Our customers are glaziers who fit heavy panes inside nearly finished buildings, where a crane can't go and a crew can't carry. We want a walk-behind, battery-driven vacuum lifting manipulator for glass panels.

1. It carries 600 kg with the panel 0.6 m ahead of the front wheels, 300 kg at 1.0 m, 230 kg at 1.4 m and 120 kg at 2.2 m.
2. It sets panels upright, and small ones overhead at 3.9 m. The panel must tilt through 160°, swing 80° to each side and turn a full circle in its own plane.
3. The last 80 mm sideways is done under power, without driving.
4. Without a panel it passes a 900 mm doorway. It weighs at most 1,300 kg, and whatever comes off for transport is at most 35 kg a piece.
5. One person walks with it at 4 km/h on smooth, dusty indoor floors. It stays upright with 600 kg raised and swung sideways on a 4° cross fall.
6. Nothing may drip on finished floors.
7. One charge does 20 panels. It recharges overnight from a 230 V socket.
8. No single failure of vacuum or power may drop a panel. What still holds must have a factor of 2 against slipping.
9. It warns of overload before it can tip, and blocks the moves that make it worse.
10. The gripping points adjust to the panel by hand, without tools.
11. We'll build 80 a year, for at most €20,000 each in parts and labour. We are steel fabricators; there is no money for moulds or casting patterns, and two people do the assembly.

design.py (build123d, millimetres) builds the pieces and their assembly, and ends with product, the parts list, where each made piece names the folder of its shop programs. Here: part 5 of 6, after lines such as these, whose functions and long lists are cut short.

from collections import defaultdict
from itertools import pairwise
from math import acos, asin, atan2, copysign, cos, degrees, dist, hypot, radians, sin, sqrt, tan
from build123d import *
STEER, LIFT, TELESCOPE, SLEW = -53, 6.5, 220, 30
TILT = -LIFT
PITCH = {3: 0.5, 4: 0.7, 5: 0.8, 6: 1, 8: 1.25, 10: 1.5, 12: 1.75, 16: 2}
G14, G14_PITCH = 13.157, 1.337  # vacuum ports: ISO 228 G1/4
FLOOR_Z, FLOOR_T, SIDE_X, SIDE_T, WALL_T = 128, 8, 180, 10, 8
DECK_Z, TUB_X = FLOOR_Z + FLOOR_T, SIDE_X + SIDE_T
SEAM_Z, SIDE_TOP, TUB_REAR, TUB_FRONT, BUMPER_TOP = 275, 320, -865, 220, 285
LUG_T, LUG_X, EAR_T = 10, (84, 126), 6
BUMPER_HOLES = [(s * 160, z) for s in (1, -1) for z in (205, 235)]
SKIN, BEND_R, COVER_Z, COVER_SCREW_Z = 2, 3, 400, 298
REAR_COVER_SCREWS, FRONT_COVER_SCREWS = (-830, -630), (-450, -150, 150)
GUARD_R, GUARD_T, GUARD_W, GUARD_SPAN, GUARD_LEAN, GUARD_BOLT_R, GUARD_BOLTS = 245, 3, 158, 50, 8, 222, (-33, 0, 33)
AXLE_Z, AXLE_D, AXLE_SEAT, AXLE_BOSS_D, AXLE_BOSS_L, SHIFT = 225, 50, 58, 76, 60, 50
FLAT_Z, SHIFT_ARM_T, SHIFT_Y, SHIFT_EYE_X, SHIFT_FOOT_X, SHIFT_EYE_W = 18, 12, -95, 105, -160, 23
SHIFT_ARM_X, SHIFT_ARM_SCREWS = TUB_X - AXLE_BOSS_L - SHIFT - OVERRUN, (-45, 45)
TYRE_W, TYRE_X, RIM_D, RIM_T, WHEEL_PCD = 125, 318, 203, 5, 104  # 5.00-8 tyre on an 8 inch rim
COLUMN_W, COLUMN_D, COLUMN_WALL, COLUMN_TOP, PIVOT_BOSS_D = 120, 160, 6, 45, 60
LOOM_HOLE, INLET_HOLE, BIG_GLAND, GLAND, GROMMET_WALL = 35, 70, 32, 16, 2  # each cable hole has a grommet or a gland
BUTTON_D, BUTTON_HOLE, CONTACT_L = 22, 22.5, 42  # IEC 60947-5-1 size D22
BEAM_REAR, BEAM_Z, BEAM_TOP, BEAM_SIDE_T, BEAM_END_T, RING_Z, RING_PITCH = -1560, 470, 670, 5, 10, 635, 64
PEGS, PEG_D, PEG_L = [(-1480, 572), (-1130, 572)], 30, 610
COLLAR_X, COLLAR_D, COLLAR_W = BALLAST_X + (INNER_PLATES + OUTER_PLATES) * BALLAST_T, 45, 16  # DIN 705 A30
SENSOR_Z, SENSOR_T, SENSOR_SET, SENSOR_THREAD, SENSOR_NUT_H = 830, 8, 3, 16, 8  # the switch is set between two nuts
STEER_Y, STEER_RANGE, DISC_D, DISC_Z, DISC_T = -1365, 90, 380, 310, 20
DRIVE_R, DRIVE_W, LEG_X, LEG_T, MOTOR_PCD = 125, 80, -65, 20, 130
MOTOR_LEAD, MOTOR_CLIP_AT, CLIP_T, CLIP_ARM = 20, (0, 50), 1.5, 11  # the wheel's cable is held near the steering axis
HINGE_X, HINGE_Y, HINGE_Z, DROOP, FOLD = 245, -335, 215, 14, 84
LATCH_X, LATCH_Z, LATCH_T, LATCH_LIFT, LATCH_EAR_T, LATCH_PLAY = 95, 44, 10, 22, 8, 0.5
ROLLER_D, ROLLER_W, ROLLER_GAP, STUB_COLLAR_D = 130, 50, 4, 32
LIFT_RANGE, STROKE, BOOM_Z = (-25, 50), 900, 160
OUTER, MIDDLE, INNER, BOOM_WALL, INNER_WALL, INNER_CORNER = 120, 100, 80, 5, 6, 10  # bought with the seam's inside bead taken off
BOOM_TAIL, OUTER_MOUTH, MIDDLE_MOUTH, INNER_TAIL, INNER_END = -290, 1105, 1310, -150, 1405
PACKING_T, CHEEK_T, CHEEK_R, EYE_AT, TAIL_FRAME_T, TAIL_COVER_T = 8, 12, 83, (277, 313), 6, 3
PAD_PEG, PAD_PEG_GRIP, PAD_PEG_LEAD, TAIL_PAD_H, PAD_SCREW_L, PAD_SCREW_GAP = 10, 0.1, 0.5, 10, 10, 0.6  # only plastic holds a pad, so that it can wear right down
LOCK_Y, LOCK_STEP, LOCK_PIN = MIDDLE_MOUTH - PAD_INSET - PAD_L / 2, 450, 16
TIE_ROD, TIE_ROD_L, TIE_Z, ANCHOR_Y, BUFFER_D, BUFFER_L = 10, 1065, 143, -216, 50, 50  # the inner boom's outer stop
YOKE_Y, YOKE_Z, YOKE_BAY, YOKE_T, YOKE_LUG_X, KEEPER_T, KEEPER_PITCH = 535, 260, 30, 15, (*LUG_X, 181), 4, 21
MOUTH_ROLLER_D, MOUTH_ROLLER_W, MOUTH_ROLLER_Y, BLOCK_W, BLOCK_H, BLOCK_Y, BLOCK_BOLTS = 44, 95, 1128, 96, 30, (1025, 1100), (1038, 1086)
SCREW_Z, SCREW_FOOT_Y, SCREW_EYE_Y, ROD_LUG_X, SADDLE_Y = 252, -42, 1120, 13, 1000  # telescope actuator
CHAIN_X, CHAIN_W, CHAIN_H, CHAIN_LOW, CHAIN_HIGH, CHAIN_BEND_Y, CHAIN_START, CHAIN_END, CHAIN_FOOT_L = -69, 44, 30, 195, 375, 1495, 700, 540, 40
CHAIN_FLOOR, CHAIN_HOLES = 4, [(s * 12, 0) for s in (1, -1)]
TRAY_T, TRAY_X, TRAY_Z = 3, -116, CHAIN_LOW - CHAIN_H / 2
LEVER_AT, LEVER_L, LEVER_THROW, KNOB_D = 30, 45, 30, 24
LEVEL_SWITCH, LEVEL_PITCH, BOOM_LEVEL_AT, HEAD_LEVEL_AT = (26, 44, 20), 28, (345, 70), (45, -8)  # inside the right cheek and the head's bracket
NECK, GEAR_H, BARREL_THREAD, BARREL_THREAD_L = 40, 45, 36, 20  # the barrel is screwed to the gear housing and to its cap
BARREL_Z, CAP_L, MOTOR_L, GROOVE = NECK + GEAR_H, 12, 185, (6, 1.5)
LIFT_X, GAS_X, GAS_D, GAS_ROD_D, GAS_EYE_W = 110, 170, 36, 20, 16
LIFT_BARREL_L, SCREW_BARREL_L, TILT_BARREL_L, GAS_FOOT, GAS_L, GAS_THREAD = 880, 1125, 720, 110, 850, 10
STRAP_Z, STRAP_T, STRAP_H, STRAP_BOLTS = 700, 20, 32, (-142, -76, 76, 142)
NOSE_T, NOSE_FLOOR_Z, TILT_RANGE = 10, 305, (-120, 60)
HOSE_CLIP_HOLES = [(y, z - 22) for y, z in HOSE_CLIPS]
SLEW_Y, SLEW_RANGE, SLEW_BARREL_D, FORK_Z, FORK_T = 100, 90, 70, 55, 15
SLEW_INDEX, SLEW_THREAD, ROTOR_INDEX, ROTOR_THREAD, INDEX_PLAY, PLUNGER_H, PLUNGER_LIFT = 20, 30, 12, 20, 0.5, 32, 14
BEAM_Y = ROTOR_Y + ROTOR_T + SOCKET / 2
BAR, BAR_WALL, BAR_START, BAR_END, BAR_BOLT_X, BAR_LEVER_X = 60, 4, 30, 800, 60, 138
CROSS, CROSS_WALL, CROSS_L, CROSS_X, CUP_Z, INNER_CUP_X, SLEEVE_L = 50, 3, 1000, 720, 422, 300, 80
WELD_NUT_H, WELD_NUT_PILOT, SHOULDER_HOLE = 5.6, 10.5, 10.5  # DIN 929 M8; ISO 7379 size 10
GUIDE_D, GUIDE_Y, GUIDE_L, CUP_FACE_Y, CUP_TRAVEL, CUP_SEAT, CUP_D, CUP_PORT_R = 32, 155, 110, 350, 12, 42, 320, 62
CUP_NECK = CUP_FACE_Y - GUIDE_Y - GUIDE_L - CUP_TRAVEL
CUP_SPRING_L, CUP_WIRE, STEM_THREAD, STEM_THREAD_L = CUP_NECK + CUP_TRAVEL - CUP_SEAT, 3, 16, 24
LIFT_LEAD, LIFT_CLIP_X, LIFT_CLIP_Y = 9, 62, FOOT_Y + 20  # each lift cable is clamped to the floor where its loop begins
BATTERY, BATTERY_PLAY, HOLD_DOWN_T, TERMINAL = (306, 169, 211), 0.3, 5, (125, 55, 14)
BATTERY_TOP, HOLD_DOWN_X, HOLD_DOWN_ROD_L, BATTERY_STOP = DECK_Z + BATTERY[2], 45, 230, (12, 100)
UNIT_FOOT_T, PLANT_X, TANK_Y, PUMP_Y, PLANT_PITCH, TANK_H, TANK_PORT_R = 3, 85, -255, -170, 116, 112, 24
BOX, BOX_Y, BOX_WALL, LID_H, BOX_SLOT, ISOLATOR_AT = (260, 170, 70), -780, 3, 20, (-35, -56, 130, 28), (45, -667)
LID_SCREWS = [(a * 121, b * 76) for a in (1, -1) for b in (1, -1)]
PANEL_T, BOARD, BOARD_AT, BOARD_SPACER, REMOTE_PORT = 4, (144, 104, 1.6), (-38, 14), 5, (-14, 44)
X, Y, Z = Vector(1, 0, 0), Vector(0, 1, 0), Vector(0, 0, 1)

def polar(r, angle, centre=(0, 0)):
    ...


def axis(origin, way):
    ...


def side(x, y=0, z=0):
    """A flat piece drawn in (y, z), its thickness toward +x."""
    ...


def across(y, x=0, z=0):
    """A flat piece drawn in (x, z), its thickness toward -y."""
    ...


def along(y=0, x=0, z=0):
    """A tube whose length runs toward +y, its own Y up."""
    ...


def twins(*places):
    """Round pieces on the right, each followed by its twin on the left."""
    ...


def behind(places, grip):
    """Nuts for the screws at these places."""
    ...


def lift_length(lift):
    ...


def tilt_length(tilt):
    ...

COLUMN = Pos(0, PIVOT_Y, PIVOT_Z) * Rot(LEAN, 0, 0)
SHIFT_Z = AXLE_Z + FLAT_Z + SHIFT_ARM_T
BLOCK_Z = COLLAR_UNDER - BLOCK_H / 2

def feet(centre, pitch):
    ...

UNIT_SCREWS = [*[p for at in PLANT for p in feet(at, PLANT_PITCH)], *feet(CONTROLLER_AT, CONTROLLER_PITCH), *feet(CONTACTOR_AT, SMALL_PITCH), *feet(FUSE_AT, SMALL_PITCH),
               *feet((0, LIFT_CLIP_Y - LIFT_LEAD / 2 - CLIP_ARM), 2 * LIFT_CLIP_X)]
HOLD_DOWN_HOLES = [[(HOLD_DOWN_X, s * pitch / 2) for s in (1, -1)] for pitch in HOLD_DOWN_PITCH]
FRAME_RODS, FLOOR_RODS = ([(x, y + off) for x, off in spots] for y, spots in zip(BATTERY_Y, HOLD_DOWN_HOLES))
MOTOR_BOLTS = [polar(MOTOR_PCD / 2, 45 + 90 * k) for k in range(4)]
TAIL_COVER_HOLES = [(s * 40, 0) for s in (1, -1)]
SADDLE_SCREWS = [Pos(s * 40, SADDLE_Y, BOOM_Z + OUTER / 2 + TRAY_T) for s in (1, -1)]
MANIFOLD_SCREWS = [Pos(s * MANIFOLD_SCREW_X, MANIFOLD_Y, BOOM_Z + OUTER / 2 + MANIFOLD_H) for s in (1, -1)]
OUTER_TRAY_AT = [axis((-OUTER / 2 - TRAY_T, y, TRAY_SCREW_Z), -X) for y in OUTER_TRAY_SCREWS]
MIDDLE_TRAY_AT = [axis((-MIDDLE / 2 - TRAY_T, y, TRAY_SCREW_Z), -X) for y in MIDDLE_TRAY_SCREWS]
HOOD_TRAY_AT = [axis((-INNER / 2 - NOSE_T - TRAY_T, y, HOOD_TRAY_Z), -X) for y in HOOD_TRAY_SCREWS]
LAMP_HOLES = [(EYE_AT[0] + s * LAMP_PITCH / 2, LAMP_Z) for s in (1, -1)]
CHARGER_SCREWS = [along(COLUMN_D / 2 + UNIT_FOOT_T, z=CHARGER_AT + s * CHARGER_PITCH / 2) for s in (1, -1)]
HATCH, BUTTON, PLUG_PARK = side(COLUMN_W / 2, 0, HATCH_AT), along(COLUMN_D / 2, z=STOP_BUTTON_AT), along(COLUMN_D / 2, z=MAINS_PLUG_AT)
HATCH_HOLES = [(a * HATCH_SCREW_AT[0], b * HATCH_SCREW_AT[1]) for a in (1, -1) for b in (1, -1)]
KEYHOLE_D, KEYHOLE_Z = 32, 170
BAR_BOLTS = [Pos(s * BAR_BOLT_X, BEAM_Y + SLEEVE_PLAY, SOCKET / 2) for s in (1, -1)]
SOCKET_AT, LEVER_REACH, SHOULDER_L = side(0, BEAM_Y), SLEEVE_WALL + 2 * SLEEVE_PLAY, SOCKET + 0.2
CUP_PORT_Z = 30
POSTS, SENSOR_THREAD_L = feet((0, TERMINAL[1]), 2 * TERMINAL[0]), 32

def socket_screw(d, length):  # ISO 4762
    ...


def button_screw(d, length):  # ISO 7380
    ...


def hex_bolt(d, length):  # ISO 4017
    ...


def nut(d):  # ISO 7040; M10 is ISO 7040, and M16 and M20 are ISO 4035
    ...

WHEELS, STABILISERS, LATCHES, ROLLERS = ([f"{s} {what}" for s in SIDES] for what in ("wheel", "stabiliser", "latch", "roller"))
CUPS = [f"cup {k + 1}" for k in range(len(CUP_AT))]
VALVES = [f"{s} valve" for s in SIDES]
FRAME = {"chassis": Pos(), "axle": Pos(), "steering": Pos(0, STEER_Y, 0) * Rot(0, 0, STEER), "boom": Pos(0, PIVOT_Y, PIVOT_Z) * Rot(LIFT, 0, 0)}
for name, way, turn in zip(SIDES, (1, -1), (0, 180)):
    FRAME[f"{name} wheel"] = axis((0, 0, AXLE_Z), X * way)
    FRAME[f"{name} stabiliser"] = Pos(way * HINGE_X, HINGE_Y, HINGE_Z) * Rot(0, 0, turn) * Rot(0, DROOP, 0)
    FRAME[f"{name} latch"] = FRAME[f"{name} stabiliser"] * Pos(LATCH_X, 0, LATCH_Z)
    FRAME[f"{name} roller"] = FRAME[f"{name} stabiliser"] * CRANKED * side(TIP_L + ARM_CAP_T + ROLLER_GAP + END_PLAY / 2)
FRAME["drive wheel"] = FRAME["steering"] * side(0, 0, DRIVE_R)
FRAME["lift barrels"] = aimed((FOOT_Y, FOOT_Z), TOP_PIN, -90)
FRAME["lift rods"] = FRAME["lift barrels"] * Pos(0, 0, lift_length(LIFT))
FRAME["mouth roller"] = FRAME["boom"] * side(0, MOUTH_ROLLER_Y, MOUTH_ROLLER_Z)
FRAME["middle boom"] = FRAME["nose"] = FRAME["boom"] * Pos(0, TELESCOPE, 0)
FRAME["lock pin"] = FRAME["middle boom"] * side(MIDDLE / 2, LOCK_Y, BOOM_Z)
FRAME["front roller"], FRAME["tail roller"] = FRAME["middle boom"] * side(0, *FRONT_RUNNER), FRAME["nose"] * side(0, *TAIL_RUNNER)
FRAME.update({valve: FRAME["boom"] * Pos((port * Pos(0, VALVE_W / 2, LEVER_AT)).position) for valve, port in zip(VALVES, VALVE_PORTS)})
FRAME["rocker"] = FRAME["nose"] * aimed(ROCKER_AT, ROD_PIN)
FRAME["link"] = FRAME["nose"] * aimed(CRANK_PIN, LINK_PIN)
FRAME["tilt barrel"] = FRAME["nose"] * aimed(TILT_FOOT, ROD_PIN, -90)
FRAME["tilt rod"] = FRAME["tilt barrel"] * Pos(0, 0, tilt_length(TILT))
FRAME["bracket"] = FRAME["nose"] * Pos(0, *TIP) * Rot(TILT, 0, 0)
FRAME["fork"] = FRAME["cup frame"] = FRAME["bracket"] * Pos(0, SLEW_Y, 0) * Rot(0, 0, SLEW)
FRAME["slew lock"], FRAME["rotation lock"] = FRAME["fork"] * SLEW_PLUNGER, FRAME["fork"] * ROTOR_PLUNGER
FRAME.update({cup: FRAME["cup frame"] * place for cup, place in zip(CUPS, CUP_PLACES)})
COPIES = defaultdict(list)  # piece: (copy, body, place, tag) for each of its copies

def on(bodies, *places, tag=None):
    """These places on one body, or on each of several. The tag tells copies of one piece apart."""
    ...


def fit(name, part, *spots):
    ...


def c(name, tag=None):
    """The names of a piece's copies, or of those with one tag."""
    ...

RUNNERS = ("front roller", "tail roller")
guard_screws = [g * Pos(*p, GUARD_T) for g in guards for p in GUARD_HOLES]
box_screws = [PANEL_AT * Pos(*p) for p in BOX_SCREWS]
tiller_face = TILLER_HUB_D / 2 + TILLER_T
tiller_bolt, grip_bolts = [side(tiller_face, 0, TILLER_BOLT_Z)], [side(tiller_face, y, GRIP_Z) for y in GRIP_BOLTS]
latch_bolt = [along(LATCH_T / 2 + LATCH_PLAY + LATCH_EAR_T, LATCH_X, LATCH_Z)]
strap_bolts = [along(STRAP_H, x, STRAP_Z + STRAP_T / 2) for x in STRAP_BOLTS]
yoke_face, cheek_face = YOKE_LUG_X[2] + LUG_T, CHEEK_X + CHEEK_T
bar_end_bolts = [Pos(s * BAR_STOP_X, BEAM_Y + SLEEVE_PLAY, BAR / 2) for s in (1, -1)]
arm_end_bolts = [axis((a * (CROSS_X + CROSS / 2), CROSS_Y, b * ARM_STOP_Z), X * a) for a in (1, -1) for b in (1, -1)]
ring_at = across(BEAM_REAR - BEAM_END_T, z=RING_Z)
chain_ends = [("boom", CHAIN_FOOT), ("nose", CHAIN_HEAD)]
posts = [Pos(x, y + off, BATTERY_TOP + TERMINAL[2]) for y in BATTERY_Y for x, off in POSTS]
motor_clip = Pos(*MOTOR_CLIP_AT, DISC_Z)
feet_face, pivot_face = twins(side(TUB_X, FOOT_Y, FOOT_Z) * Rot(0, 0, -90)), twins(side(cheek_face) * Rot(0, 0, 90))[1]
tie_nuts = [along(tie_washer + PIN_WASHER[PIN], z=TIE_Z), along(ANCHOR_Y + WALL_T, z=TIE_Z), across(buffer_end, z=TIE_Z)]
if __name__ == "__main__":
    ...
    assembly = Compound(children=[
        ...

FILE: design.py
        *fit("Screw M8", button_screw(8, 12), on("chassis", *[ring_at * Pos(*p, UNIT_FOOT_T) for p in feet((0, 0), RING_PITCH)], tag="ring"),
             on("chassis", *[p * Pos(0, 0, UNIT_FOOT_T) for p in posts], tag="posts")),  # Screw M8
        *fit("Screw M5 short", button_screw(5, 8), on("boom", *SADDLE_SCREWS, tag="saddle"), on("boom", *OUTER_TRAY_AT, tag="outer tray"), on("middle boom", *MIDDLE_TRAY_AT, tag="middle tray"),
             on("boom", *[across(BOOM_TAIL - TAIL_FRAME_T - TAIL_COVER_T, x, BOOM_Z) for x, _ in TAIL_COVER_HOLES], tag="tail cover"),
             on("chassis", *[COLUMN * HATCH * Pos(*p, SKIN) for p in HATCH_HOLES], tag="hatch")),  # Screw M5 short
        *fit("Screw M6", button_screw(6, 12), on("chassis", *twins(*[side(TUB_X + SKIN, y, COVER_SCREW_Z) for y in REAR_COVER_SCREWS]), tag="rear cover"),
             on("chassis", *twins(*[side(TUB_X + SKIN, y, COVER_SCREW_Z) for y in FRONT_COVER_SCREWS]), tag="hood"), on("chassis", *guard_screws, tag="mudguard"),
             on("chassis", *[along(TUB_FRONT + SIDE_T + KEEPER_T, *p) for p in BUMPER_HOLES], tag="bumper"), on("nose", *HOOD_TRAY_AT),
             on("steering", motor_clip * axis((MOTOR_LEAD / 2 + CLIP_ARM, 0, -2 * CLIP_T), -Z)),
             on("boom", pivot_face * Pos(2 * KEEPER_PITCH, 0, KEEPER_T), tag="pivot"), on("boom", *twins(side(yoke_face + KEEPER_T, YOKE_Y + KEEPER_PITCH, YOKE_Z)), tag="yoke"),
             on("chassis", *[p * Pos(KEEPER_PITCH, 0, KEEPER_T) for p in feet_face], tag="foot")),  # Screw M6
        *fit("Unit screw", socket_screw(6, 10), on("chassis", *[Pos(*p, DECK_Z + UNIT_FOOT_T) for p in UNIT_SCREWS])),  # Unit screw
        *fit("Screw M5", button_screw(5, 10), on("chassis", *[COLUMN * p for p in (*CHARGER_SCREWS, PLUG_PARK * Pos(0, 0, UNIT_FOOT_T))]),
             on("boom", *twins(*[side(cheek_face + UNIT_FOOT_T, *p) for p in LAMP_HOLES])),
             on("nose", *[side(INNER / 2 + NOSE_T + 1.5, *p) for p in HOSE_CLIP_HOLES])),  # Screw M5
        *fit("Chain screw", button_screw(5, 16), *[on(body, *behind([at * Pos(*p) for p in CHAIN_HOLES], TRAY_T + CHAIN_FLOOR)) for body, at in chain_ends]),  # Chain screw
        *fit("Manifold screw", socket_screw(5, 40), on("boom", *MANIFOLD_SCREWS)),  # Manifold screw
        *fit("Shift arm screw", socket_screw(10, 30), on("axle", *[Pos(x, 0, SHIFT_Z) for x in SHIFT_ARM_SCREWS])),  # Shift arm screw
        *fit("Shift eye screw", socket_screw(12, 35), on("chassis", Pos(SHIFT_FOOT_X, SHIFT_Y, SHIFT_Z + SHIFT_EYE_W)), on("axle", Pos(SHIFT_EYE_X, SHIFT_Y, SHIFT_Z + SHIFT_EYE_W))),  # Shift eye screw
        *fit("Motor bolt", socket_screw(10, 35), on("steering", *[axis((LEG_X - LEG_T, y, DRIVE_R + z), -X) for y, z in MOTOR_BOLTS])),  # Motor bolt
        *fit("Tiller bolt", socket_screw(10, 80), on("steering", *tiller_bolt)),  # Tiller bolt
        *fit("Grip bolt", socket_screw(8, 80), on("steering", *grip_bolts)),  # Grip bolt
        *fit("Ear bolt", hex_bolt(12, 25), on("boom", *twins(*[side(BLOCK_W / 2 + LUG_T, y, BLOCK_Z) for y in BLOCK_BOLTS]))),  # Ear bolt
        *fit("Nut M10", nut(10), on("steering", *behind(tiller_bolt, 2 * tiller_face)), on("middle boom", *tie_nuts)),  # Nut M10
        *fit("Nut M8", nut(8), on("steering", *behind(grip_bolts, 2 * tiller_face)), on("cup frame", *behind(BAR_BOLTS, SHOULDER_L))),  # Nut M8
        *fit("Nut M6", nut(6), on("chassis", *behind(guard_screws, GUARD_T + SKIN), tag="mudguard"), on("chassis", *[Pos(*p, BATTERY_TOP + HOLD_DOWN_T) for p in FRAME_RODS + FLOOR_RODS], tag="battery"),
             on(STABILISERS, *behind(latch_bolt, LATCH_T + 2 * (LATCH_PLAY + LATCH_EAR_T))), on("lift barrels", *behind(strap_bolts, 2 * STRAP_H)),
             on("cup frame", *behind(bar_end_bolts, BAR), *behind(arm_end_bolts, CROSS))),  # Nut M6
        *fit("Nut M5", nut(5), on("chassis", *behind(box_screws, PANEL_T + BOX_WALL + SKIN)), *[on(body, *[at * Pos(*p) for p in CHAIN_HOLES]) for body, at in chain_ends]),  # Nut M5
    ])

    BLUE, RED, ZINC, BLACK, STEEL = "#1c2cb4 paint", "#e8301e paint", "zinc steel", "black plastic", "steel"
    S355, S235, DC01, CHROMOLY = "structural steel S355", "mild steel S235", "steel DC01", "alloy steel 42CrMo4"

    def made(material, finish, names):
        return {name: {"folder": name.lower().replace(" ", "_"), "material": material, "finish": finish} for name in names.split(", ")}

    def bought(what, finish, material, grams, *threads):
        return {"bought": what, "finish": finish, "material": material, "grams": grams, **({"threads": list(threads)} if threads else {})}

    def thread(male, d, start, end, pitch=None):
        return {"male": male, "d": d, "pitch": pitch or PITCH[d], "from": list(start), "to": list(end)}

    def point(body, at=(0, 0, 0)):
        return [round(v, 3) for v in (FRAME[body] * Pos(at)).position]

    def way(body, direction):
        return [round(v, 6) for v in (FRAME[body] * Pos(direction)).position - FRAME[body].position]

    def joint(name, kind, base, moves, direction, span=None, at=(0, 0, 0), **more):
        """Its axis and its point are given in the moving body's frame."""
        return {"name": name, "type": kind, "on": base, "moves": moves, "at": point(moves, at), "axis": way(moves, direction), **({"range": [round(v, 2) for v in span]} if span else {}), **more}

    def port(*at):
        return thread(False, G14, at, (*at[:2], at[2] - 10), G14_PITCH)

    def barrel_thread(male, start):
        return thread(male, BARREL_THREAD, (0, 0, start), (0, 0, start + BARREL_THREAD_L), 1.5)

    def actuator(name, unit, length, drive_grams, barrel_grams, rod_grams):
        spigot = -CAP_L - BARREL_THREAD_L
        return {f"{name} drive": bought(unit, BLACK, "steel", drive_grams, barrel_thread(True, BARREL_Z)), f"{name} rod": bought(unit, "chrome", "steel", rod_grams),
                f"{name} barrel": bought(unit, "aluminium", "aluminium", barrel_grams, barrel_thread(False, BARREL_Z), barrel_thread(False, length + spigot)),
                f"{name} cap": bought(unit, BLACK, "PA6-GF30", 30, barrel_thread(True, spigot))}

    SPIGOT = thread(True, G14, (0, 0, 0), (0, 0, -9), G14_PITCH)
    LIFT_STROKE, TILT_STROKE = (round(abs(length(a) - length(b))) for length, (a, b) in ((lift_length, LIFT_RANGE), (tilt_length, TILT_RANGE)))
    LIFT_UNIT = f"linear screw actuator 24 V 18 A, 20 kN, stroke 670, 922 closed, with load brake, Hall sensor and end switches set to {LIFT_STROKE}"
    TELESCOPE_UNIT = f"linear screw actuator 24 V 18 A, 16 kN, stroke 910, with load brake and end switches set to {STROKE}"
    TILT_UNIT = f"linear screw actuator 24 V 18 A, 25 kN, stroke 500, with load brake and end switches set to {TILT_STROKE}"
    SHIFT_UNIT = f"linear screw actuator 24 V 6 A, 6 kN, stroke 110, self-locking, with end switches set to {2 * SHIFT}"
    WHEEL_UNIT = "hub-motor drive wheel 250 x 80, 24 V 1000 W, planetary gearbox 28:1, spring brake"
    GAS_UNIT, FRONT_WHEEL, CUP_UNIT = "gas spring 20/36, stroke 670, 3 kN, with eyes and filling valve", "industrial wheel 5.00-8 on steel rim", "vacuum cup 320, 150 kg"
    HEAD_UNIT = "tiller head 24 V with throttle, belly switch and battery gauge"
    PLUNGER_UNIT, ROTOR_PLUNGER_UNIT = "index plunger M30x2, hardened pin 20, with spring, lever and rest detent", "index plunger M20x1.5, hardened pin 12, with spring, lever and rest detent"
    VALVE_UNIT = "3/2 hand lever valve G1/4 for vacuum, with detents, locking knob, push-in elbow and position switch 24 V with a make and a break contact"
    BOX_UNIT, ISOLATOR_UNIT = "enclosure 260 x 170 x 90, IP65", "battery isolator switch 24 V 250 A with handle"

    pieces = {
        **made(S355, BLUE, "Floor, Side plate, Front plate, Rear plate, Bulkhead, Cross member, Battery frame, Battery stop, Foot lug, Taper wall, Taper deck, Axle boss, Shift lug, Column, "
               "Column cap, Pivot boss, Beam side, Beam top, Beam bottom, Beam end, Steering sleeve, Steering stop, Sensor shelf, Sensor rib, Peg, Upper hinge lug, Lower hinge lug, Hinge stop, "
               "Tiller hub, Tiller side, Outer boom, Packing, Cheek, Tail frame, Tail cover, Yoke plate, Yoke lug, Mouth collar, Roller block, Lashing eye"),
        **made(S235, BLUE, "Tiller front, Holder, Holder floor"),
        **made(DC01, BLUE, "Rear cover, Hood, Hood side, Rear facet, Top facet, Front facet, Hatch"),
        **made(S235, RED, "Bumper, Tiller back, Inner ballast, Outer ballast, Mudguard, Mudguard flange"),
        **made("structural steel S460", RED, "Stabiliser arm, Stabiliser tip"),
        **made(S355, RED, "Steering plate, Spindle collar, Steering post, Wheel leg, Leg rib, Stabiliser cap, Stub axle, Hinge boss, Latch ear, "
               "Middle boom, Rod lug, Hook lug, Stop block, Anchor plate, Inner boom, Diaphragm, Tail plate, Tail ear, Nose plate, Nose floor, Nose web"),
        **made(S355, ZINC, "Shift arm, Hub, Bearing spacer, Latch, Roller ear, Mouth roller, Extension roller, Boom keeper, Yoke keeper, End washer, Cheek spacer, Tail spacer, Rocker spacer, "
               "Rocker bar, Nose boss, Tip boss, Link plate, Link boss, Bracket plate, Slew barrel, Slew sector, Upper fork, Lower fork, Face disc, Rotor washer, Rotor disc, Rotor hub, "
               "Socket, Rotor rib, Main bar, Bar sleeve, Cross arm, Cup sleeve, Stem guide, Hold down"),
        **made(S355, STEEL, "Steering spindle"),
        **made(DC01, ZINC, "Saddle, Outer tray, Middle tray, Tray skid, Chain hood"),
        **made(CHROMOLY, ZINC, "Rotor spindle, Stem"),
        **made(CHROMOLY, "chrome", "Axle, Boom pin, Yoke pin, Nose pin, Tip pin, Link pin, Slew pin, Hinge pin, Cheek pin, Tail pin, Eye pin"),
        **made("hardened shaft steel", STEEL, "Roller pin, Extension pin"),
        **made("aluminium 6061-T6", "aluminium", "Strap, Manifold, Yoke bridge"),
        **made(S235, ZINC, "Panel"),
        **made("stainless steel 304", "stainless steel", "Pad shim"),
        **made("acetal (POM)", "white plastic", "Mouth pad, Tail pad"),
        **made("PA6", "#f2efe6 plastic", "Roller"),
        **made("spring steel", STEEL, "Latch spring, Cup spring, Overload spring"),
        **made("FR4", "green", "Control board"),
        **actuator("Lift", LIFT_UNIT, LIFT_BARREL_L, 4600, 2900, 1800), **actuator("Telescope", TELESCOPE_UNIT, SCREW_BARREL_L, 4000, 3600, 2400),
        **actuator("Tilt", TILT_UNIT, TILT_BARREL_L, 3600, 2400, 1700),
        "Shift actuator": bought(SHIFT_UNIT, "dark grey paint", "aluminium", 1500), "Shift rod": bought(SHIFT_UNIT, "chrome", "steel", 350),
        "Gas cylinder": bought(GAS_UNIT, "black paint", "steel", 1700, thread(True, GAS_THREAD, (0, 0, GAS_FOOT), (0, 0, GAS_FOOT - 1.5 * GAS_THREAD))),
        "Gas eye": bought(GAS_UNIT, ZINC, "steel", 330, thread(False, GAS_THREAD, (0, 0, GAS_FOOT), (0, 0, GAS_FOOT - 2 * GAS_THREAD))), "Gas rod": bought(GAS_UNIT, "chrome", "steel", 1900),
        "Drive motor": bought(WHEEL_UNIT, "aluminium", "aluminium", 16000, *[thread(False, 10, (*p, LEG_X), (*p, LEG_X + 18)) for p in MOTOR_BOLTS]),
        "Drive tyre": bought(WHEEL_UNIT, "#a8523c plastic", "polyurethane", 5000),
        "Rim": bought(FRONT_WHEEL, "#b4b6ba paint", "steel", 3200), "Tyre": bought(FRONT_WHEEL, "black rubber", "rubber NR", 6500),
        "Bearing inner ring": bought("ball bearing 6007-2RS", STEEL, "steel", 60), "Bearing outer ring": bought("ball bearing 6007-2RS", STEEL, "steel", 95),
        "Thrust shaft washer": bought("thrust ball bearing 51108", STEEL, "steel", 75), "Thrust housing washer": bought("thrust ball bearing 51108", STEEL, "steel", 45),
        "Axle bush": bought("self-lubricating bronze bush 50x58x40", "bronze", "bronze", 230), "Flanged bush": bought("self-lubricating flanged bronze bush 35x41x40", "bronze", "bronze", 130),
        "Spindle bush": bought("self-lubricating bronze bush 40x44x40", "bronze", "bronze", 88), "Pin bush": bought("self-lubricating bronze bush 20x24x20", "bronze", "bronze", 23),
        "Hinge bush": bought("wrapped steel-backed PTFE bush 25x28x25, 250 MPa static", STEEL, "steel", 23),
        "Thrust washer": bought("bronze thrust washer 40x62x2", "bronze", "bronze", 29),
        "Spring washer": bought("bronze thrust washer 30x47x2", "bronze", "bronze", 17), "Tip bush": bought("self-lubricating bronze bush 35x41x30", "bronze", "bronze", 92),
        "Needle bearing": bought("drawn cup needle bearing HK2020-2RS", STEEL, "steel", 24),
        "Buffer": bought("cellular polyurethane buffer 50 x 50, bore 11", "#d8c070 rubber", "rubber", 50),
        "Tie rod": bought(f"threaded rod M10x{TIE_ROD_L}, class 10.9", ZINC, "steel", 530, thread(True, TIE_ROD, (0, 0, 0), (0, 0, -TIE_ROD_L))),
        "Tiller head": bought(HEAD_UNIT, "#6d717c plastic", "PA6-GF30", 1500), "Belly button": bought(HEAD_UNIT, "#f0503c plastic", "PA6-GF30", 120),
        "Throttle": bought(HEAD_UNIT, "#f0503c plastic", "PA6-GF30", 25),
        "Remote control": bought("pendant control 24 V with two-channel stop button, start button and creep switch", BLACK, "ABS", 420),
        "Overload switch": bought("limit switch 24 V with spring plunger, M16x1.5", "#9a9ea6 paint", "zinc", 260, thread(True, SENSOR_THREAD, (0, 0, 0), (0, 0, -SENSOR_THREAD_L), 1.5)),
        "Level switch": bought("damped pendulum switch 24 V, IP67, with a snap-action make and break contact that change over at level", BLACK, "PBT-GF30", 70,
                               *[thread(False, 5, (0, s * LEVEL_PITCH / 2, 0), (0, s * LEVEL_PITCH / 2, 13)) for s in (1, -1)]),
        "Pad screw": bought("slotted set screw DIN 551 M10x10, nylon, self-locking", "white plastic", "PA6", 0.8, thread(True, PAD_PEG, (0, 0, 0), (0, 0, -PAD_SCREW_L))),
        "Lock pin": bought("ball lock pin 16x100 with lanyard", "stainless steel", "stainless steel", 230),
        "Plunger body": bought(PLUNGER_UNIT, ZINC, "steel", 170, thread(True, SLEW_THREAD, (0, 0, 0), (0, 0, -FORK_T), 2)), "Plunger pin": bought(PLUNGER_UNIT, ZINC, "steel", 220),
        "Rotor plunger body": bought(ROTOR_PLUNGER_UNIT, ZINC, "steel", 85, thread(True, ROTOR_THREAD, (0, 0, 0), (0, 0, -FORK_T), 1.5)),
        "Rotor plunger pin": bought(ROTOR_PLUNGER_UNIT, ZINC, "steel", 95),
        "Cup plate": bought(CUP_UNIT, "aluminium", "aluminium", 1600, thread(False, STEM_THREAD, (0, 0, CUP_NECK), (0, 0, CUP_NECK - STEM_THREAD_L - 4)), port(CUP_PORT_R, 0, CUP_PORT_Z)),
        "Cup seal": bought(CUP_UNIT, "#4a4b52 rubber", "rubber EPDM", 850),
        "Cup coupling": bought("swivel elbow G1/4 with sealing ring and self-closing hose coupling", "nickel", "brass", 120, SPIGOT),
        "Hose fitting": bought("push-in hose fitting G1/4 with sealing ring, for 10 mm", "nickel", "brass", 20, SPIGOT),
        "Splitter": bought("vacuum distributor, one self-sealing inlet and three outlets, push-in 10 mm", BLACK, "PBT-GF30", 60),
        "Gauge": bought("vacuum gauge 40 mm G1/4", "stainless steel", "stainless steel", 70, SPIGOT),
        "Vacuum pump": bought("diaphragm vacuum pump 24 V 60 W", "dark grey paint", "aluminium", 1400),
        "Vacuum tank": bought("vacuum reservoir 0.5 litre, 3 x G1/4", "aluminium", "aluminium", 480, *[port(*polar(TANK_PORT_R, a), TANK_H) for a in (90, 210, 330)]),
        "Check valve": bought("check valve with filter and water trap G1/4", "brass", "brass", 110, SPIGOT),
        "Hand valve": bought(VALVE_UNIT, "aluminium", "aluminium", 170, SPIGOT), "Valve lever": bought(VALVE_UNIT, BLACK, "steel", 30),
        "Alarm switch": bought("vacuum switch 24 V G1/4, closed beyond -0.65 bar", "brass", "brass", 70, SPIGOT),
        "Vacuum switch": bought("vacuum switch 24 V G1/4, -0.7 to -0.75 bar", "brass", "brass", 80, SPIGOT),
        "Battery": bought("sealed lead-acid battery 12 V 100 Ah", "#3a3c40 plastic", "ABS", 29000,
                          *[thread(False, 8, (*p, BATTERY[2] + TERMINAL[2]), (*p, BATTERY[2] + TERMINAL[2] - 12)) for p in POSTS]),
        "Terminal fuse": bought("battery terminal fuse block with 160 A and 20 A fuses", BLACK, "PBT-GF30", 120), "Cable lug": bought("cable lug M8", "copper", "copper", 5),  # only its eye
        "Traction controller": bought("traction motor controller 24 V 160 A with brake output", BLACK, "aluminium", 650),
        "Contactor": bought("contactor 24 V 125 A with auxiliary contact", BLACK, "PBT-GF30", 430), "Main fuse": bought("two-way fuse holder with slow 100 A and 15 A fuses", BLACK, "PBT-GF30", 110),
        "Motor driver": bought("dual reversing motor driver 24 V 2 x 25 A, short-circuit proof, with creep input and a supply plug for each channel", "#222222 paint", "aluminium", 90),
        "Lift controller": bought("synchronising dual motor driver 24 V 2 x 25 A, short-circuit proof, with Hall inputs, skew cut-out, creep input and a supply plug for each channel",
                                  "#222222 paint", "aluminium", 100),
        "Branch fuses": bought("fuse distribution block 32 V 100 A with minus bar, four 25 A and one 10 A blade fuses", BLACK, "PBT-GF30", 130),
        "Remote plug": bought("heavy-duty connector 24 V, 15 poles: panel socket M16x1.5 and plug with angled hood", "aluminium", "zinc", 140,
                              thread(True, GLAND, (0, 0, 0), (0, 0, -BOX_WALL - 2), 1.5)),
        "Control box": bought(BOX_UNIT, "#a9b0b8 plastic", "PC V0", 420, *[thread(False, 4, (*p, BOX[2]), (*p, BOX[2] - 14)) for p in LID_SCREWS],
                              thread(False, GLAND, (BOX[0] / 2, *REMOTE_PORT), (BOX[0] / 2 - BOX_WALL, *REMOTE_PORT), 1.5)),
        "Box lid": bought(BOX_UNIT, "#a9b0b8 plastic", "PC V0", 220),
        "Isolator": bought(ISOLATOR_UNIT, BLACK, "PA6-GF30", 130, thread(True, 20, (0, 0, 0), (0, 0, 22), 1.5), thread(False, 6, (0, 0, 22), (0, 0, 12))),
        "Isolator key": bought(ISOLATOR_UNIT, "red plastic", "PA6-GF30", 12, thread(True, 6, (0, 0, 0), (0, 0, -8))),
        "Charger": bought("battery charger 230 V to 24 V 12 A, IP65, class II, with mains fuse and clamped mains cord", "#2f7fd6 plastic", "PC V0", 1400),
        "Mains plug": bought("moulded angled mains plug CEE 7/17, 230 V", BLACK, "PVC", 45), "Plug holder": bought("parking cup for a mains plug", "black rubber", "rubber EPDM", 18),
        "Stop button": bought("emergency stop button 24 V, M22", "red plastic", "PA6", 35, thread(True, BUTTON_D, (0, 0, 0), (0, 0, -COLUMN_WALL - 8), 1.5)),
        "Stop contacts": bought("block of two break contacts with ring nut M22", BLACK, "PA6", 30, thread(False, BUTTON_D, (0, 0, 0), (0, 0, 10), 1.5)),
        "Warning lamp": bought("LED warning lamp 24 V 3 W with a sounder 6 to 28 V, 25 mA, on a lead of its own", "#ff6a3c plastic", "PC", 130),
        "Chain foot": bought("end link of an energy chain 22 x 38, R90", BLACK, "PA6-GF30", 25),
        "Hold down rod": bought(f"threaded rod M6x{HOLD_DOWN_ROD_L}", ZINC, "steel", 40, thread(True, 6, (0, 0, 0), (0, 0, -HOLD_DOWN_ROD_L))),
        "Hose clip": bought("double hose clip 2 x 10", ZINC, "steel", 14),
        "Clamp lever": bought("clamping lever M8x20 with dog point", "black paint", "zinc", 65, thread(True, 8, (0, 0, 16), (0, 0, 0))),
        "Weld nut": bought("weld nut DIN 929 M8", ZINC, "steel", 5, thread(False, 8, (0, 0, WELD_NUT_H), (0, 0, -0.9))),
        "Bar bolt": bought("shoulder screw ISO 7379 10x70, M8", "blackened steel", "steel", 56, thread(True, 8, (0, 0, -SHOULDER_L), (0, 0, -SHOULDER_L - 13))),
        "Rotor dowel": bought("dowel pin ISO 2338 4x12", STEEL, "steel", 1.2),
        "Bar plug": bought("ribbed tube plug 60 x 60", BLACK, "LDPE", 20), "Arm plug": bought("ribbed tube plug 50 x 50", BLACK, "LDPE", 15),
        "Peg collar": bought("shaft collar DIN 705 A30", "blackened steel", "steel", 110, thread(False, 8, (0, COLLAR_D / 2, COLLAR_W / 2), (0, PEG_D / 2, COLLAR_W / 2))),
        "Lashing ring": bought("bolt-on lashing ring 8 kN", ZINC, "steel", 190),
        "Washer M10": bought("washer ISO 7093 M10", ZINC, "steel", 12),
        "Nut M10": bought("nylon-insert lock nut ISO 7040 M10, class 10", ZINC, "steel", 12, thread(False, 10, (0, 0, 0), (0, 0, 11.4))),
        "Board spacer": bought("spacer sleeve 3.2 x 6 x 5", "white plastic", "PA6", 0.2),
        "Bar spacer": bought("spacer sleeve 6.6 x 10 x 52", ZINC, "steel", 18), "Arm spacer": bought("spacer sleeve 6.6 x 10 x 44", ZINC, "steel", 15),
        "Loom grommet": bought(f"strain-relief cable grommet for a {LOOM_HOLE} hole, with its cable tie", "black rubber", "rubber EPDM", 10),
        "Inlet grommet": bought(f"cable grommet for a {INLET_HOLE} hole", "black rubber", "rubber EPDM", 14),
        "Slot grommet": bought("oblong cable grommet 130 x 28", "black rubber", "rubber EPDM", 9),
        "Window grommet": bought("grommet strip for 8 mm plate, cut to length", "black rubber", "rubber EPDM", 17),
        "Lane grommet": bought("grommet strip for 8 mm plate, cut to length for a notch", "black rubber", "rubber EPDM", 7),
        "Member grommet": bought("grommet strip for 12 mm plate, cut to length for a notch", "black rubber", "rubber EPDM", 6),
        "Motor gland": bought("cable gland M32x1.5, for 15 to 21", BLACK, "PA6", 32, thread(True, BIG_GLAND, (0, 0, 0), (0, 0, -8), 1.5)),
        "Motor clip": bought(f"cushioned cable clamp {MOTOR_LEAD}", ZINC, "steel", 16), "Lift clip": bought(f"cushioned cable clamp {LIFT_LEAD}", ZINC, "steel", 9),
        "Screw M10": {"bought": "ISO7380 M10x20", "finish": "blackened steel"}, "Screw M8": {"bought": "ISO7380 M8x12", "finish": "blackened steel"},
        **{name: {"bought": size} for name, size in {
            "Screw M6": "ISO7380 M6x12", "Screw M5 short": "ISO7380 M5x8", "Screw M5": "ISO7380 M5x10", "Chain screw": "ISO7380 M5x16", "Box screw": "ISO7380 M5x16",
            "Unit screw": "ISO4762 M6x10", "Shelf screw": "ISO4762 M6x25", "Manifold screw": "ISO4762 M5x40", "Splitter screw": "ISO4762 M4x25", "Shift arm screw": "ISO4762 M10x30",
            "Shift eye screw": "ISO4762 M12x35", "Motor bolt": "ISO4762 M10x35", "Tiller bolt": "ISO4762 M10x80", "Grip bolt": "ISO4762 M8x80",
            "Bar end bolt": "ISO4762 M6x70", "Arm end bolt": "ISO4762 M6x60", "Strap bolt": "ISO4762 M6x75", "Latch bolt": "ISO4762 M6x35", "Spring seat screw": "ISO4762 M4x6",
            "Board screw": "ISO4762 M3x10", "Driver screw": "ISO4762 M3x6", "Lid screw": "ISO4762 M4x30", "Wheel bolt": "ISO4017 M12x20", "Ear bolt": "ISO4017 M12x25",
            "Rotor bolt": "ISO4017 M16x35", "Level screw": "ISO7380 M5x20", "Stop screw": "ISO4026 M12x10", "Ear screw": "ISO4026 M4x8", "Collar screw": "ISO4026 M8x8",
            "Nut M8": "ISO7040 M8", "Nut M6": "ISO7040 M6", "Nut M5": "ISO7040 M5", "Isolator nut": "ISO4035 M20x1.5",
            "Switch nut": "ISO4035 M16x1.5", "Bridge screw": "ISO4762 M6x25", "Gland": "GLAND M16"}.items()},
    }

    pieces["Battery frame"]["threads"] = [thread(False, 6, (*p, WALL_T), (*p, 0)) for p in HOLD_DOWN_HOLES[0]]
    pieces["Floor"]["threads"] = [thread(False, 6, (*p, FLOOR_T), (*p, 0)) for p in FLOOR_RODS]

    def join(kind, some, others):
        """Joins two lists of copies: each to its own partner, the shorter list going round again."""
        some, others = (c(x) if isinstance(x, str) else x for x in (some, others))
        return [[some[k % len(some)], others[k % len(others)], kind] for k in range(max(len(some), len(others)))]

    def welds(*pairs):  # MAG fillet welds, TIG on the covers; the pegs' welds lie in a hand-ground chamfer and are dressed flush, and no bead is drawn
        return [j for a, b in pairs for j in join("weld", a, b)]

    def twice(copies):
        return [copy for copy in copies for _ in range(2)]

    joins = [
        *welds(("Side plate", "Floor"), ("Front plate", "Floor"), ("Front plate", "Side plate"), ("Rear plate", "Floor"), ("Rear plate", "Side plate"), ("Bulkhead", "Floor"), ("Battery frame", "Floor"),
               (twice(c("Bulkhead")), "Side plate"), ("Foot lug", ["Bulkhead-1"]), ("Foot lug", ["Bulkhead-2"]), ("Column", "Floor"), ("Taper wall", "Floor"), ("Taper wall", "Column"),
               ("Taper wall", "Side plate"), ("Taper wall", "Rear plate"), ("Cross member", "Floor"), ("Cross member", "Side plate"), ("Battery stop", "Floor"),
               ("Taper deck", "Taper wall"), ("Taper deck", "Column"), ("Taper deck", "Rear plate"), ("Axle boss", "Side plate"), ("Shift lug", ["Side plate-2"]),
               ("Column cap", "Column"), ("Pivot boss", "Column"), ("Beam side", "Column"), ("Beam top", "Beam side"), ("Beam bottom", "Beam side"), ("Beam end", "Beam side"),
               ("Steering sleeve", "Beam top"), ("Steering sleeve", "Beam bottom"), ("Steering stop", "Steering sleeve"),
               ("Sensor rib", "Column"), (twice(c("Peg")), "Beam side"), ("Upper hinge lug", "Side plate"), ("Lower hinge lug", "Side plate"), ("Hinge stop", "Upper hinge lug"),
               ("Hinge stop", "Lower hinge lug"), ("Lashing eye", "Upper hinge lug")),
        *welds(("Hood side", "Hood"), ("Rear facet", "Hood side"), ("Top facet", "Hood side"), ("Front facet", "Hood side"), ("Top facet", "Hood"), ("Mudguard", "Mudguard flange")),
        *welds(("Steering spindle", "Steering plate"), ("Spindle collar", "Steering plate"), ("Steering post", "Steering plate"), ("Wheel leg", "Steering plate"),
               ("Leg rib", "Wheel leg"), ("Leg rib", "Steering plate"), ("Tiller side", "Tiller hub"), ("Tiller back", "Tiller side"), ("Tiller front", "Tiller side"),
               ("Holder", "Tiller side"), ("Holder floor", "Holder")),

        *welds(("Stabiliser tip", "Stabiliser arm"), ("Stabiliser cap", "Stabiliser tip"), ("Stub axle", "Stabiliser cap"), ("Hinge boss", "Stabiliser arm"),
               ("Latch ear", twice(c("Stabiliser arm")))),
        *welds(("Packing", "Outer boom"), ("Cheek", "Packing"), ("Tail frame", "Outer boom"), ("Yoke plate", "Outer boom"), ("Yoke lug", ["Yoke plate-1"]), ("Yoke lug", ["Yoke plate-2"]),
               ("Mouth collar", "Outer boom"), ("Roller block", ["Mouth collar-3"]), ("Rod lug", "Middle boom"), ("Hook lug", "Middle boom"), ("Stop block", "Middle boom"), ("Anchor plate", "Middle boom"),
               ("Tray skid", "Middle tray"), ("Diaphragm", "Inner boom"), ("Tail plate", "Inner boom"), ("Tail ear", "Tail plate"), ("Tail ear", "Inner boom"),
               ("Nose plate", "Inner boom"), ("Nose floor", "Nose plate"), ("Nose web", "Nose plate")),
        *welds(("Rocker bar", "Nose boss"), ("Bracket plate", "Tip boss"), ("Bracket plate", "Slew barrel"), ("Slew sector", "Slew barrel"),
               ("Link plate", twice(c("Link boss"))), ("Upper fork", "Face disc"), ("Lower fork", "Face disc"), ("Rotor spindle", "Face disc"), ("Rotor hub", "Rotor disc"),
               ("Rotor hub", "Socket"), ("Socket", "Rotor disc"), ("Rotor rib", "Socket"), ("Rotor rib", "Rotor disc"), ("Cross arm", c("Bar sleeve", "outer")),
               ("Stem guide", c("Cup sleeve") + c("Bar sleeve", "inner")), ("Weld nut", twice(c("Socket")) + c("Bar sleeve") + c("Cup sleeve"))),
        *join("press", "Axle bush", "Axle boss"), *join("press", "Flanged bush", twice(c("Pivot boss") + c("Slew barrel"))),
        *join("press", "Spindle bush", twice(c("Steering sleeve") + c("Rotor hub"))),
        *join("press", "Hinge bush", twice(c("Hinge boss"))), *join("press", "Pin bush", twice(c("Nose boss") + c("Link boss"))), *join("press", "Tip bush", "Tip boss"),
        *join("press", "Needle bearing", twice(c("Mouth roller") + c("Extension roller"))),
        *join("press", "Bearing outer ring", twice(c("Hub"))),
        *join("snap", "Loom grommet", "Column"), *join("snap", "Inlet grommet", "Column"), *join("snap", "Slot grommet", "Rear cover"),
        *join("snap", "Window grommet", "Rear plate"), *join("snap", "Lane grommet", twice(c("Bulkhead"))), *join("snap", "Member grommet", "Cross member"),
        *join("press", c("Tail pad", "middle boom"), "Middle boom"), *join("press", c("Tail pad", "nose"), "Inner boom"), *join("press", "Mains plug", "Plug holder"),
        *join("press", "Bar plug", "Main bar"), *join("press", "Arm plug", "Cross arm"), *join("rests", "Remote control", "Holder floor"),
    ]

    locks = [("slew lock", "Plunger"), ("rotation lock", "Rotor plunger")]
    joints = [
        joint("side shift", "slide", "chassis", "axle", X, (-SHIFT, SHIFT), (0, 0, AXLE_Z)),
        *[{**joint(wheel, "hinge", "axle", wheel, Z, at=(0, 0, TYRE_X)), "axis": [1, 0, 0]} for wheel in WHEELS],
        joint("steering", "hinge", "chassis", "steering", Z, (-STEER_RANGE - STEER, STEER_RANGE - STEER), (0, 0, BEAM_Z), holds_by="hand"),
        joint("travel", "hinge", "steering", "drive wheel", Z),
        *[joint(latch, "hinge", arm, latch, Y, (0, LATCH_LIFT)) for arm, latch in zip(STABILISERS, LATCHES)],
        *[joint(arm, "hinge", "chassis", arm, Z * s, (0, FOLD), after={latch: LATCH_LIFT}, holds_by=[c("Latch", latch)[0], lug])
          for arm, latch, s, lug in zip(STABILISERS, LATCHES, (-1, 1), c("Upper hinge lug"))],
        *[joint(roller, "hinge", arm, roller, Z, at=(0, 0, ROLLER_W / 2)) for arm, roller in zip(STABILISERS, ROLLERS)],
        # The end switches of their actuators end side shift, lift, telescope and tilt; with the boom raised the stabilisers must be out
        joint("lift", "hinge", "chassis", "boom", X, [a - LIFT for a in LIFT_RANGE]),
        joint("lift foot", "hinge", "chassis", "lift barrels", X),
        joint("lift stroke", "slide", "lift barrels", "lift rods", Z, [lift_length(a) - lift_length(LIFT) for a in LIFT_RANGE], (LIFT_X, 0, 0)),
        joint("telescope", "slide", "boom", "middle boom", Y, (-TELESCOPE, STROKE - TELESCOPE), (0, 0, BOOM_Z)),
        joint("mouth roller", "hinge", "boom", "mouth roller", Z),
        joint("lock pin", "slide", "middle boom", "lock pin", Z, (0, MIDDLE + 15), comes_out=True),
        # Set by hand in steps of LOCK_STEP, with the boom level and without load
        joint("extension", "slide", "middle boom", "nose", Y, (0, STROKE), (0, LOCK_Y, BOOM_Z), after={"lock pin": MIDDLE + 15}, holds_by=["Lock pin-1", "Inner boom-1"]),
        *[joint(runner, "hinge", body, runner, Z) for runner, body in zip(RUNNERS, ("middle boom", "nose"))],
        # Upright it joins the cups to their tank; thrown forward it shuts the tank and vents the cups, and it stays where it is set
        *[joint(valve, "hinge", "boom", valve, -X, (0, LEVER_THROW), holds_by=[body, c("Valve lever", valve)[0]]) for valve, body in zip(VALVES, c("Hand valve"))],
        joint("tilt", "hinge", "nose", "bracket", X, [a - TILT for a in TILT_RANGE]),
        joint("rocker", "hinge", "nose", "rocker", X),
        joint("link", "hinge", "bracket", "link", X),
        joint("tilt foot", "hinge", "nose", "tilt barrel", X),
        joint("tilt stroke", "slide", "tilt barrel", "tilt rod", Z, [tilt_length(a) - tilt_length(TILT) for a in TILT_RANGE[::-1]]),
        joint("slew", "hinge", "bracket", "fork", Z, (-SLEW_RANGE - SLEW, SLEW_RANGE - SLEW), after={"slew lock": PLUNGER_LIFT}, holds_by=["Plunger pin-1", "Slew sector-1"]),
        # It turns without end and has no rotary union: after half a turn either way the hoses are unwound. Should one pull out, its distributor's inlet shuts and keeps the cups' vacuum
        joint("rotation", "hinge", "fork", "cup frame", Y, at=(0, BEAM_Y, 0), after={"rotation lock": PLUNGER_LIFT}, holds_by=["Rotor plunger pin-1", "Rotor disc-1"]),
        # Each plunger's own spring holds it in, and its lever holds it out
        *[joint(lock, "slide", "fork", lock, Z, (0, PLUNGER_LIFT), holds_by=[f"{name} body-1", f"{name} pin-1"]) for lock, name in locks],
        *[joint(cup, "slide", "cup frame", cup, Z, (0, CUP_TRAVEL), (0, 0, CUP_NECK + GUIDE_L / 2)) for cup in CUPS],
    ]

    def stop(name, end, *between):
        return {"joint": name, "at": next(j for j in joints if j["name"] == name)["range"][end], "between": list(between)}

    stops = [
        *[stop("steering", end, "Steering post-1", "Steering stop-1") for end in (0, 1)],
        *[stop(arm, end, c("Stabiliser arm", arm)[0], pin) for arm, pin in zip(STABILISERS, c("Hinge stop")) for end in (0, 1)],
        *[stop(latch, end, c("Latch", latch)[0], c("Stabiliser arm", arm)[0]) for arm, latch in zip(STABILISERS, LATCHES) for end in (0, 1)],
        stop("extension", 0, "Nose plate-1", "Middle boom-1"), stop("extension", 1, "Tail plate-1", *c("Washer M10", "tie rod")),
        *[stop(cup, end, c(piece, cup)[0], guide) for cup, guide in zip(CUPS, c("Stem guide")) for end, piece in enumerate(("Washer M10", "Cup plate"))],
    ]

    OUT = "outward"

    def put(name, towards=None, travel=60, tag=None, among=slice(None)):
        """A step for each copy: from the way of its own z, from its side of the robot (OUT), or from a way in its body's frame."""
        steps = []
        for copy, body, place, own in [x for x in COPIES[name] if tag in (None, x[3], x[1])][among]:
            if towards is None:
                source = [round(v, 6) for v in Plane(place).z_dir]
            elif towards is OUT:
                source = way(body, X * copysign(1, (FRAME[body].inverse() * place).position.X))
            else:
                source = way(body, towards)
            steps.append({"put": [copy], "from": source, "travel": travel})
        return steps

    def first(*copies):
        return [{"put": list(copies)}]

    def group(name, steps, body=None, towards=None, travel=None):
        return [{"group": name, "steps": steps}, {"put": ["@" + name], **({"from": way(body, towards), "travel": travel} if body else {})}]

    def together(copies, body, towards, travel):
        return [{"put": copies, "from": way(body, towards), "travel": travel}]

    def pinned(pin, tag, travel, own=None, washer="Washer M10"):
        return [*put(pin, travel=travel, tag=own), *put(washer, tag=tag, travel=25), *put("Screw M10", tag=tag, travel=30)]

    def kept(body, tag):
        """The two pins at one end of the lift, each with its keeper."""
        return [*put("Yoke pin", travel=130, tag=body), *put("Yoke keeper", tag=body), *put("Screw M10", tag=tag), *put("Screw M6", tag=tag)]

    def tail_pads(body):
        return [{**step, "from": [-v for v in step["from"]]} for step in put("Tail pad", tag=body)]

    def units(*names, k=0):
        return [c(name)[k] for name in names]

    def runner(name, body, towards):
        return group(name, [*first(*c("Extension roller", name)), *put("Needle bearing", tag=name)], body, towards, 70)

    one = lambda k: slice(k, k + 1)
    chassis_weldment = [
        *first("Floor-1"), *put("Column", travel=100), *put("Rear plate", Z, 280), *put("Battery frame", travel=200), *put("Battery stop", travel=200),
        *put("Bulkhead", Z, 200), *put("Foot lug", Z, 200), *put("Cross member", Z, 200), *put("Side plate", OUT), *put("Front plate", Y),
        *put("Taper wall", Z, 150), *put("Taper deck", Z, 30), *put("Axle boss", travel=80), *put("Shift lug", Z, 120), *put("Pivot boss", travel=150), *put("Column cap"),
        *put("Beam side", OUT), *put("Beam bottom", -Z), *put("Beam top", -Y, 380), *put("Steering sleeve", Z, 300), *put("Beam end", -Y), *put("Steering stop", -Z),
        *put("Peg", travel=420), *put("Sensor rib", -Y, 200), *put("Lower hinge lug", OUT), *put("Upper hinge lug", OUT),
        *put("Hinge stop", travel=100), *put("Lashing eye"),
        *put("Axle bush", travel=80), *put("Flanged bush", tag="chassis"), *put("Spindle bush", tag="chassis"),
        *put("Loom grommet", travel=15), *put("Inlet grommet", travel=15), *put("Window grommet", travel=15), *put("Lane grommet", travel=15), *put("Member grommet", travel=20),
        *put("Gland", travel=15, tag="column"), *put("Motor gland", travel=15)]
    under_the_covers = [
        *put("Axle", X, 600), *put("Shift arm", Z, 120), *put("Shift arm screw"),
        *together(["Shift actuator-1", "Shift rod-1"], "chassis", Z, 120), *put("Shift eye screw"),
        *put("Lift clip", Z, 220), *put("Battery", Z, 280), *put("Hold down rod", travel=250), *put("Hold down"), *put("Nut M6", tag="battery"),
        *put("Terminal fuse"), *put("Cable lug"), *put("Screw M8", tag="posts"),
        *put("Vacuum tank", travel=220), *put("Vacuum pump", travel=220), *put("Traction controller", travel=220), *put("Contactor", travel=220), *put("Main fuse", travel=220),
        *put("Unit screw", travel=220), *put("Check valve", travel=100), *put("Hose fitting", travel=100, tag="chassis"), *put("Vacuum switch", travel=100)]
    covers = [
        *group("rear cover", [*first("Rear cover-1"), *put("Control box"), *put("Slot grommet", travel=90), *put("Panel", travel=90), *put("Box screw", travel=90), *put("Nut M5", travel=140, tag="chassis"),
                              *put("Board spacer", travel=90), *put("Control board", travel=90), *put("Board screw", travel=90), *put("Motor driver", travel=90), *put("Lift controller", travel=90),
                              *put("Branch fuses", travel=90), *put("Driver screw", travel=90), *put("Remote plug"), *put("Box lid"), *put("Lid screw"),
                              *put("Isolator", -Z, 160), *put("Isolator nut"), *put("Isolator key")],
               "chassis", Z, 160), *put("Screw M6", tag="rear cover"),
        *group("hood", [*first("Hood-1"), *put("Hood side", OUT), *put("Rear facet", Z), *put("Front facet", Z), *put("Top facet", Z),
                        *[step for k in (0, 1) for step in group(f"mudguard {k + 1}", [*first(c("Mudguard")[k]), *put("Mudguard flange", -Z, among=one(k))], "chassis", X * (1 - 2 * k), 60)],
                        *put("Screw M6", tag="mudguard", travel=180), *put("Nut M6", tag="mudguard", travel=30)], "chassis", Z, 160), *put("Screw M6", tag="hood"),
        *put("Bumper", Y), *put("Screw M6", tag="bumper"), *put("Charger"), *put("Plug holder"), *put("Screw M5", tag="chassis"), *put("Mains plug"), *put("Lashing ring"), *put("Screw M8", tag="ring"),
        *put("Stop button"), {"put": ["Stop contacts-1"], "path": [way("chassis", Plane(COLUMN).y_dir * -53), way("chassis", X * 100)]}, *put("Hatch"), *put("Screw M5 short", tag="hatch")]
    running_gear = []
    for k, wheel in enumerate(WHEELS):
        inner, outer = c("Bearing inner ring")[2 * k:], c("Bearing outer ring", wheel)
        running_gear += [
            *group(f"{wheel} hub", [*first(c("Hub", wheel)[0]), *together([outer[0], inner[0]], wheel, -Z, 40), *put("Bearing spacer", travel=90, among=one(k)),
                                    *together([outer[1], inner[1]], wheel, Z, 40)], wheel, Z, 100),
            *put("End washer", tag="axle", among=one(k)), *put("Screw M10", tag="axle", among=one(k)),
            *together(c("Rim", wheel) + c("Tyre", wheel), wheel, Z, 140), *put("Wheel bolt", tag=wheel, travel=90)]
    running_gear += [
        *group("tiller", [*first("Tiller side-1"), *put("Tiller hub", -X), *put("Tiller back", -X), *put("Tiller front", -X), *put("Tiller side", -X, among=one(1)), *put("Gland", tag="steering"),
                          *group("holder", [*first("Holder-1"), *put("Holder floor", travel=200)], "steering", Z, 60),
                          *together(["Tiller head-1", "Belly button-1", *c("Throttle")], "steering", -Y, 90), *put("Grip bolt", travel=100), *put("Nut M8", tag="steering")], "steering", -Y, 100),
        *group("steering unit", [*first("Steering plate-1"), *put("Steering spindle"), *put("Spindle collar", travel=450), *put("Steering post"), *put("Wheel leg", -Z), *put("Leg rib", -Z),
                                 *put("Motor clip", -Z), *put("Screw M6", tag="steering"),
                                 *together(["Drive motor-1", "Drive tyre-1"], "steering", X, 280), *put("Motor bolt"), *together(["Thrust shaft washer-1", "Thrust housing washer-1"], "steering", Z, 400)], "chassis", -Z, 480),
        *put("Tiller bolt", travel=100), *put("Nut M10", tag="steering"), *put("Remote control", travel=200), *put("Spring washer", travel=80), *put("Overload spring", travel=80),
        *group("sensor", [*first("Overload switch-1"), *put("Switch nut", -Z, 70, among=one(0)), *put("Sensor shelf", -Z, 70), *put("Switch nut", -Z, 70, among=one(1))], "chassis", Z, 50),
        *put("Shelf screw")]
    for k, (arm, latch, roller) in enumerate(zip(STABILISERS, LATCHES, ROLLERS)):
        running_gear += [
            *group(arm, [*first(c("Stabiliser arm", arm)[0]), *put("Hinge boss", Z, 80, arm), *put("Stabiliser tip", X, tag=arm), *put("Stabiliser cap", tag=arm), *put("Stub axle", tag=arm),
                         *put("Latch ear", Z, tag=arm), *put("Hinge bush", tag=arm), *put("Spring seat screw", tag=arm), *put("Latch spring", tag=arm), *put("Latch", Z, tag=latch),
                         *put("Latch bolt", tag=arm), *put("Nut M6", tag=arm), *put("Roller", travel=80, tag=roller), *put("Washer M10", tag="stub", among=one(k)),
                         *put("Screw M10", tag="stub", among=one(k))], arm, X, 120),
            *put("Hinge pin", travel=100, tag=arm), *put("Washer M10", tag=arm, among=slice(2)), *put("Screw M10", tag=arm, among=slice(2))]
    ballast_steps = [*put("Inner ballast", OUT, 260), *put("Outer ballast", OUT, 260), *put("Peg collar"), *put("Collar screw", travel=20)]
    inner_boom = [*first("Inner boom-1"), *put("Diaphragm", Y, 120), *put("Tail plate", -Y), *put("Tail ear", -Y),
                  *put("Nose plate", OUT, among=one(0)), *put("Nose web", Z, 200), *put("Nose floor", -X, 100), *put("Nose plate", OUT, among=one(1)),
                  *put("Pad shim", tag="nose tail"), *tail_pads("nose"),
                  {"group": "tie rod", "steps": [*first("Tie rod-1"), *put("Nut M10", tag="middle boom", among=one(0)), *put("Washer M10", -Y, TIE_ROD_L, "tie rod"),
                                                 *put("Nut M10", -Y, 100, "middle boom", one(1))]},
                  {"put": ["@tie rod"], "path": [way("nose", Z * (KEYHOLE_Z - TIE_Z)), way("nose", Y * -TIE_ROD_L)]},
                  *runner("tail roller", "nose", Z), *put("Extension pin", travel=90, tag="nose"), *put("Ear screw", travel=20)]
    nose_drawn_out = {copy: way("nose", Y * 200) for copies in COPIES.values() for copy, body, _, _ in copies
                      if body == "tail roller" or (body == "nose" and {"put": [copy]} in [{"put": step.get("put")} for step in inner_boom])}
    boom = [
        *first("Outer boom-1"), *put("Packing", OUT), *put("Cheek", OUT), *put("Tail frame"), *put("Yoke plate", Z, 140), *put("Yoke lug", Z, 80), *put("Mouth collar"), *put("Roller block", -Z),
        *group("sliding booms", [*first("Middle boom-1"), *put("Rod lug", Z), *put("Hook lug", -Z), *put("Stop block"), *put("Anchor plate", -Y, 100),
                                 *put("Pad shim", tag="middle boom tail"), *tail_pads("middle boom"),
                                 *group("inner boom", inner_boom, "nose", Y, 1650), *put("Buffer", travel=90), *put("End washer", tag="buffer"), *put("Nut M10", tag="middle boom", among=one(2)),
                                 *[{**step, "aside": nose_drawn_out} for step in put("Pad shim", Y, 80, "middle boom mouth") + put("Mouth pad", Y, 80, "middle boom") + put("Pad screw", tag="middle boom")],
                                 *runner("front roller", "middle boom", -Z), *pinned("Extension pin", "front roller", 90, "middle boom"), *put("Lock pin", travel=130)], "boom", Y, 1450),
        *put("Pad shim", Y, 80, "boom mouth"), *put("Mouth pad", Y, 80, "boom"), *put("Pad screw", tag="boom"), *put("Stop screw"), *put("Roller ear", OUT), *put("Ear bolt"),
        *group("mouth roller", [*first("Mouth roller-1"), *put("Needle bearing", tag="mouth roller")], "boom", -Z, 70), *pinned("Roller pin", "roller", 110),
        *together(units("Telescope drive", "Telescope barrel", "Telescope cap", "Telescope rod"), "boom", -Y, 1600), *put("Cheek spacer", Z), *pinned("Cheek pin", "cheek", 180),
        *put("Yoke bridge", Z), *put("Bridge screw", travel=30), *put("Level switch", -Z, 100, "boom"), *put("Level screw", tag="boom"),
        {"put": ["Saddle-1"], "path": [way("boom", Y * (CHAIN_START - SADDLE_Y)), way("boom", Z * 90)]}, *put("Screw M5 short", tag="saddle"),
        *pinned("Eye pin", "eye", 70), *put("Tail cover"), *put("Screw M5 short", tag="tail cover"),
        *group("manifold", [*first("Manifold-1"), *[step for k, s in enumerate((1, -1)) for step in together([c("Hand valve")[k], c("Valve lever")[k]], "boom", X * s, 30)],
                            *put("Hose fitting", travel=30, tag="boom"), *put("Alarm switch"), *put("Gauge")], "boom", Z, 60),
        *put("Manifold screw", travel=90), *put("Warning lamp"), *put("Screw M5", tag="boom"),
        *put("Outer tray", -X), *put("Screw M5 short", tag="outer tray", travel=90),
        *group("middle tray", [*first("Middle tray-1"), *put("Tray skid", Z)], "middle boom", -X, 90), *put("Screw M5 short", tag="middle tray", travel=90),
        *put("Chain foot", Z, tag="boom"), *put("Chain screw", tag="boom"), *put("Nut M5", tag="boom", travel=20),
        *group("chain hood", [*first("Chain hood-1"), *put("Chain foot", -Z, tag="nose"), *put("Chain screw", tag="nose"), *put("Nut M5", tag="nose")], "nose", -X, 60),
        *put("Screw M6", tag="nose", travel=90), *put("Hose clip"), *put("Screw M5", tag="nose")]
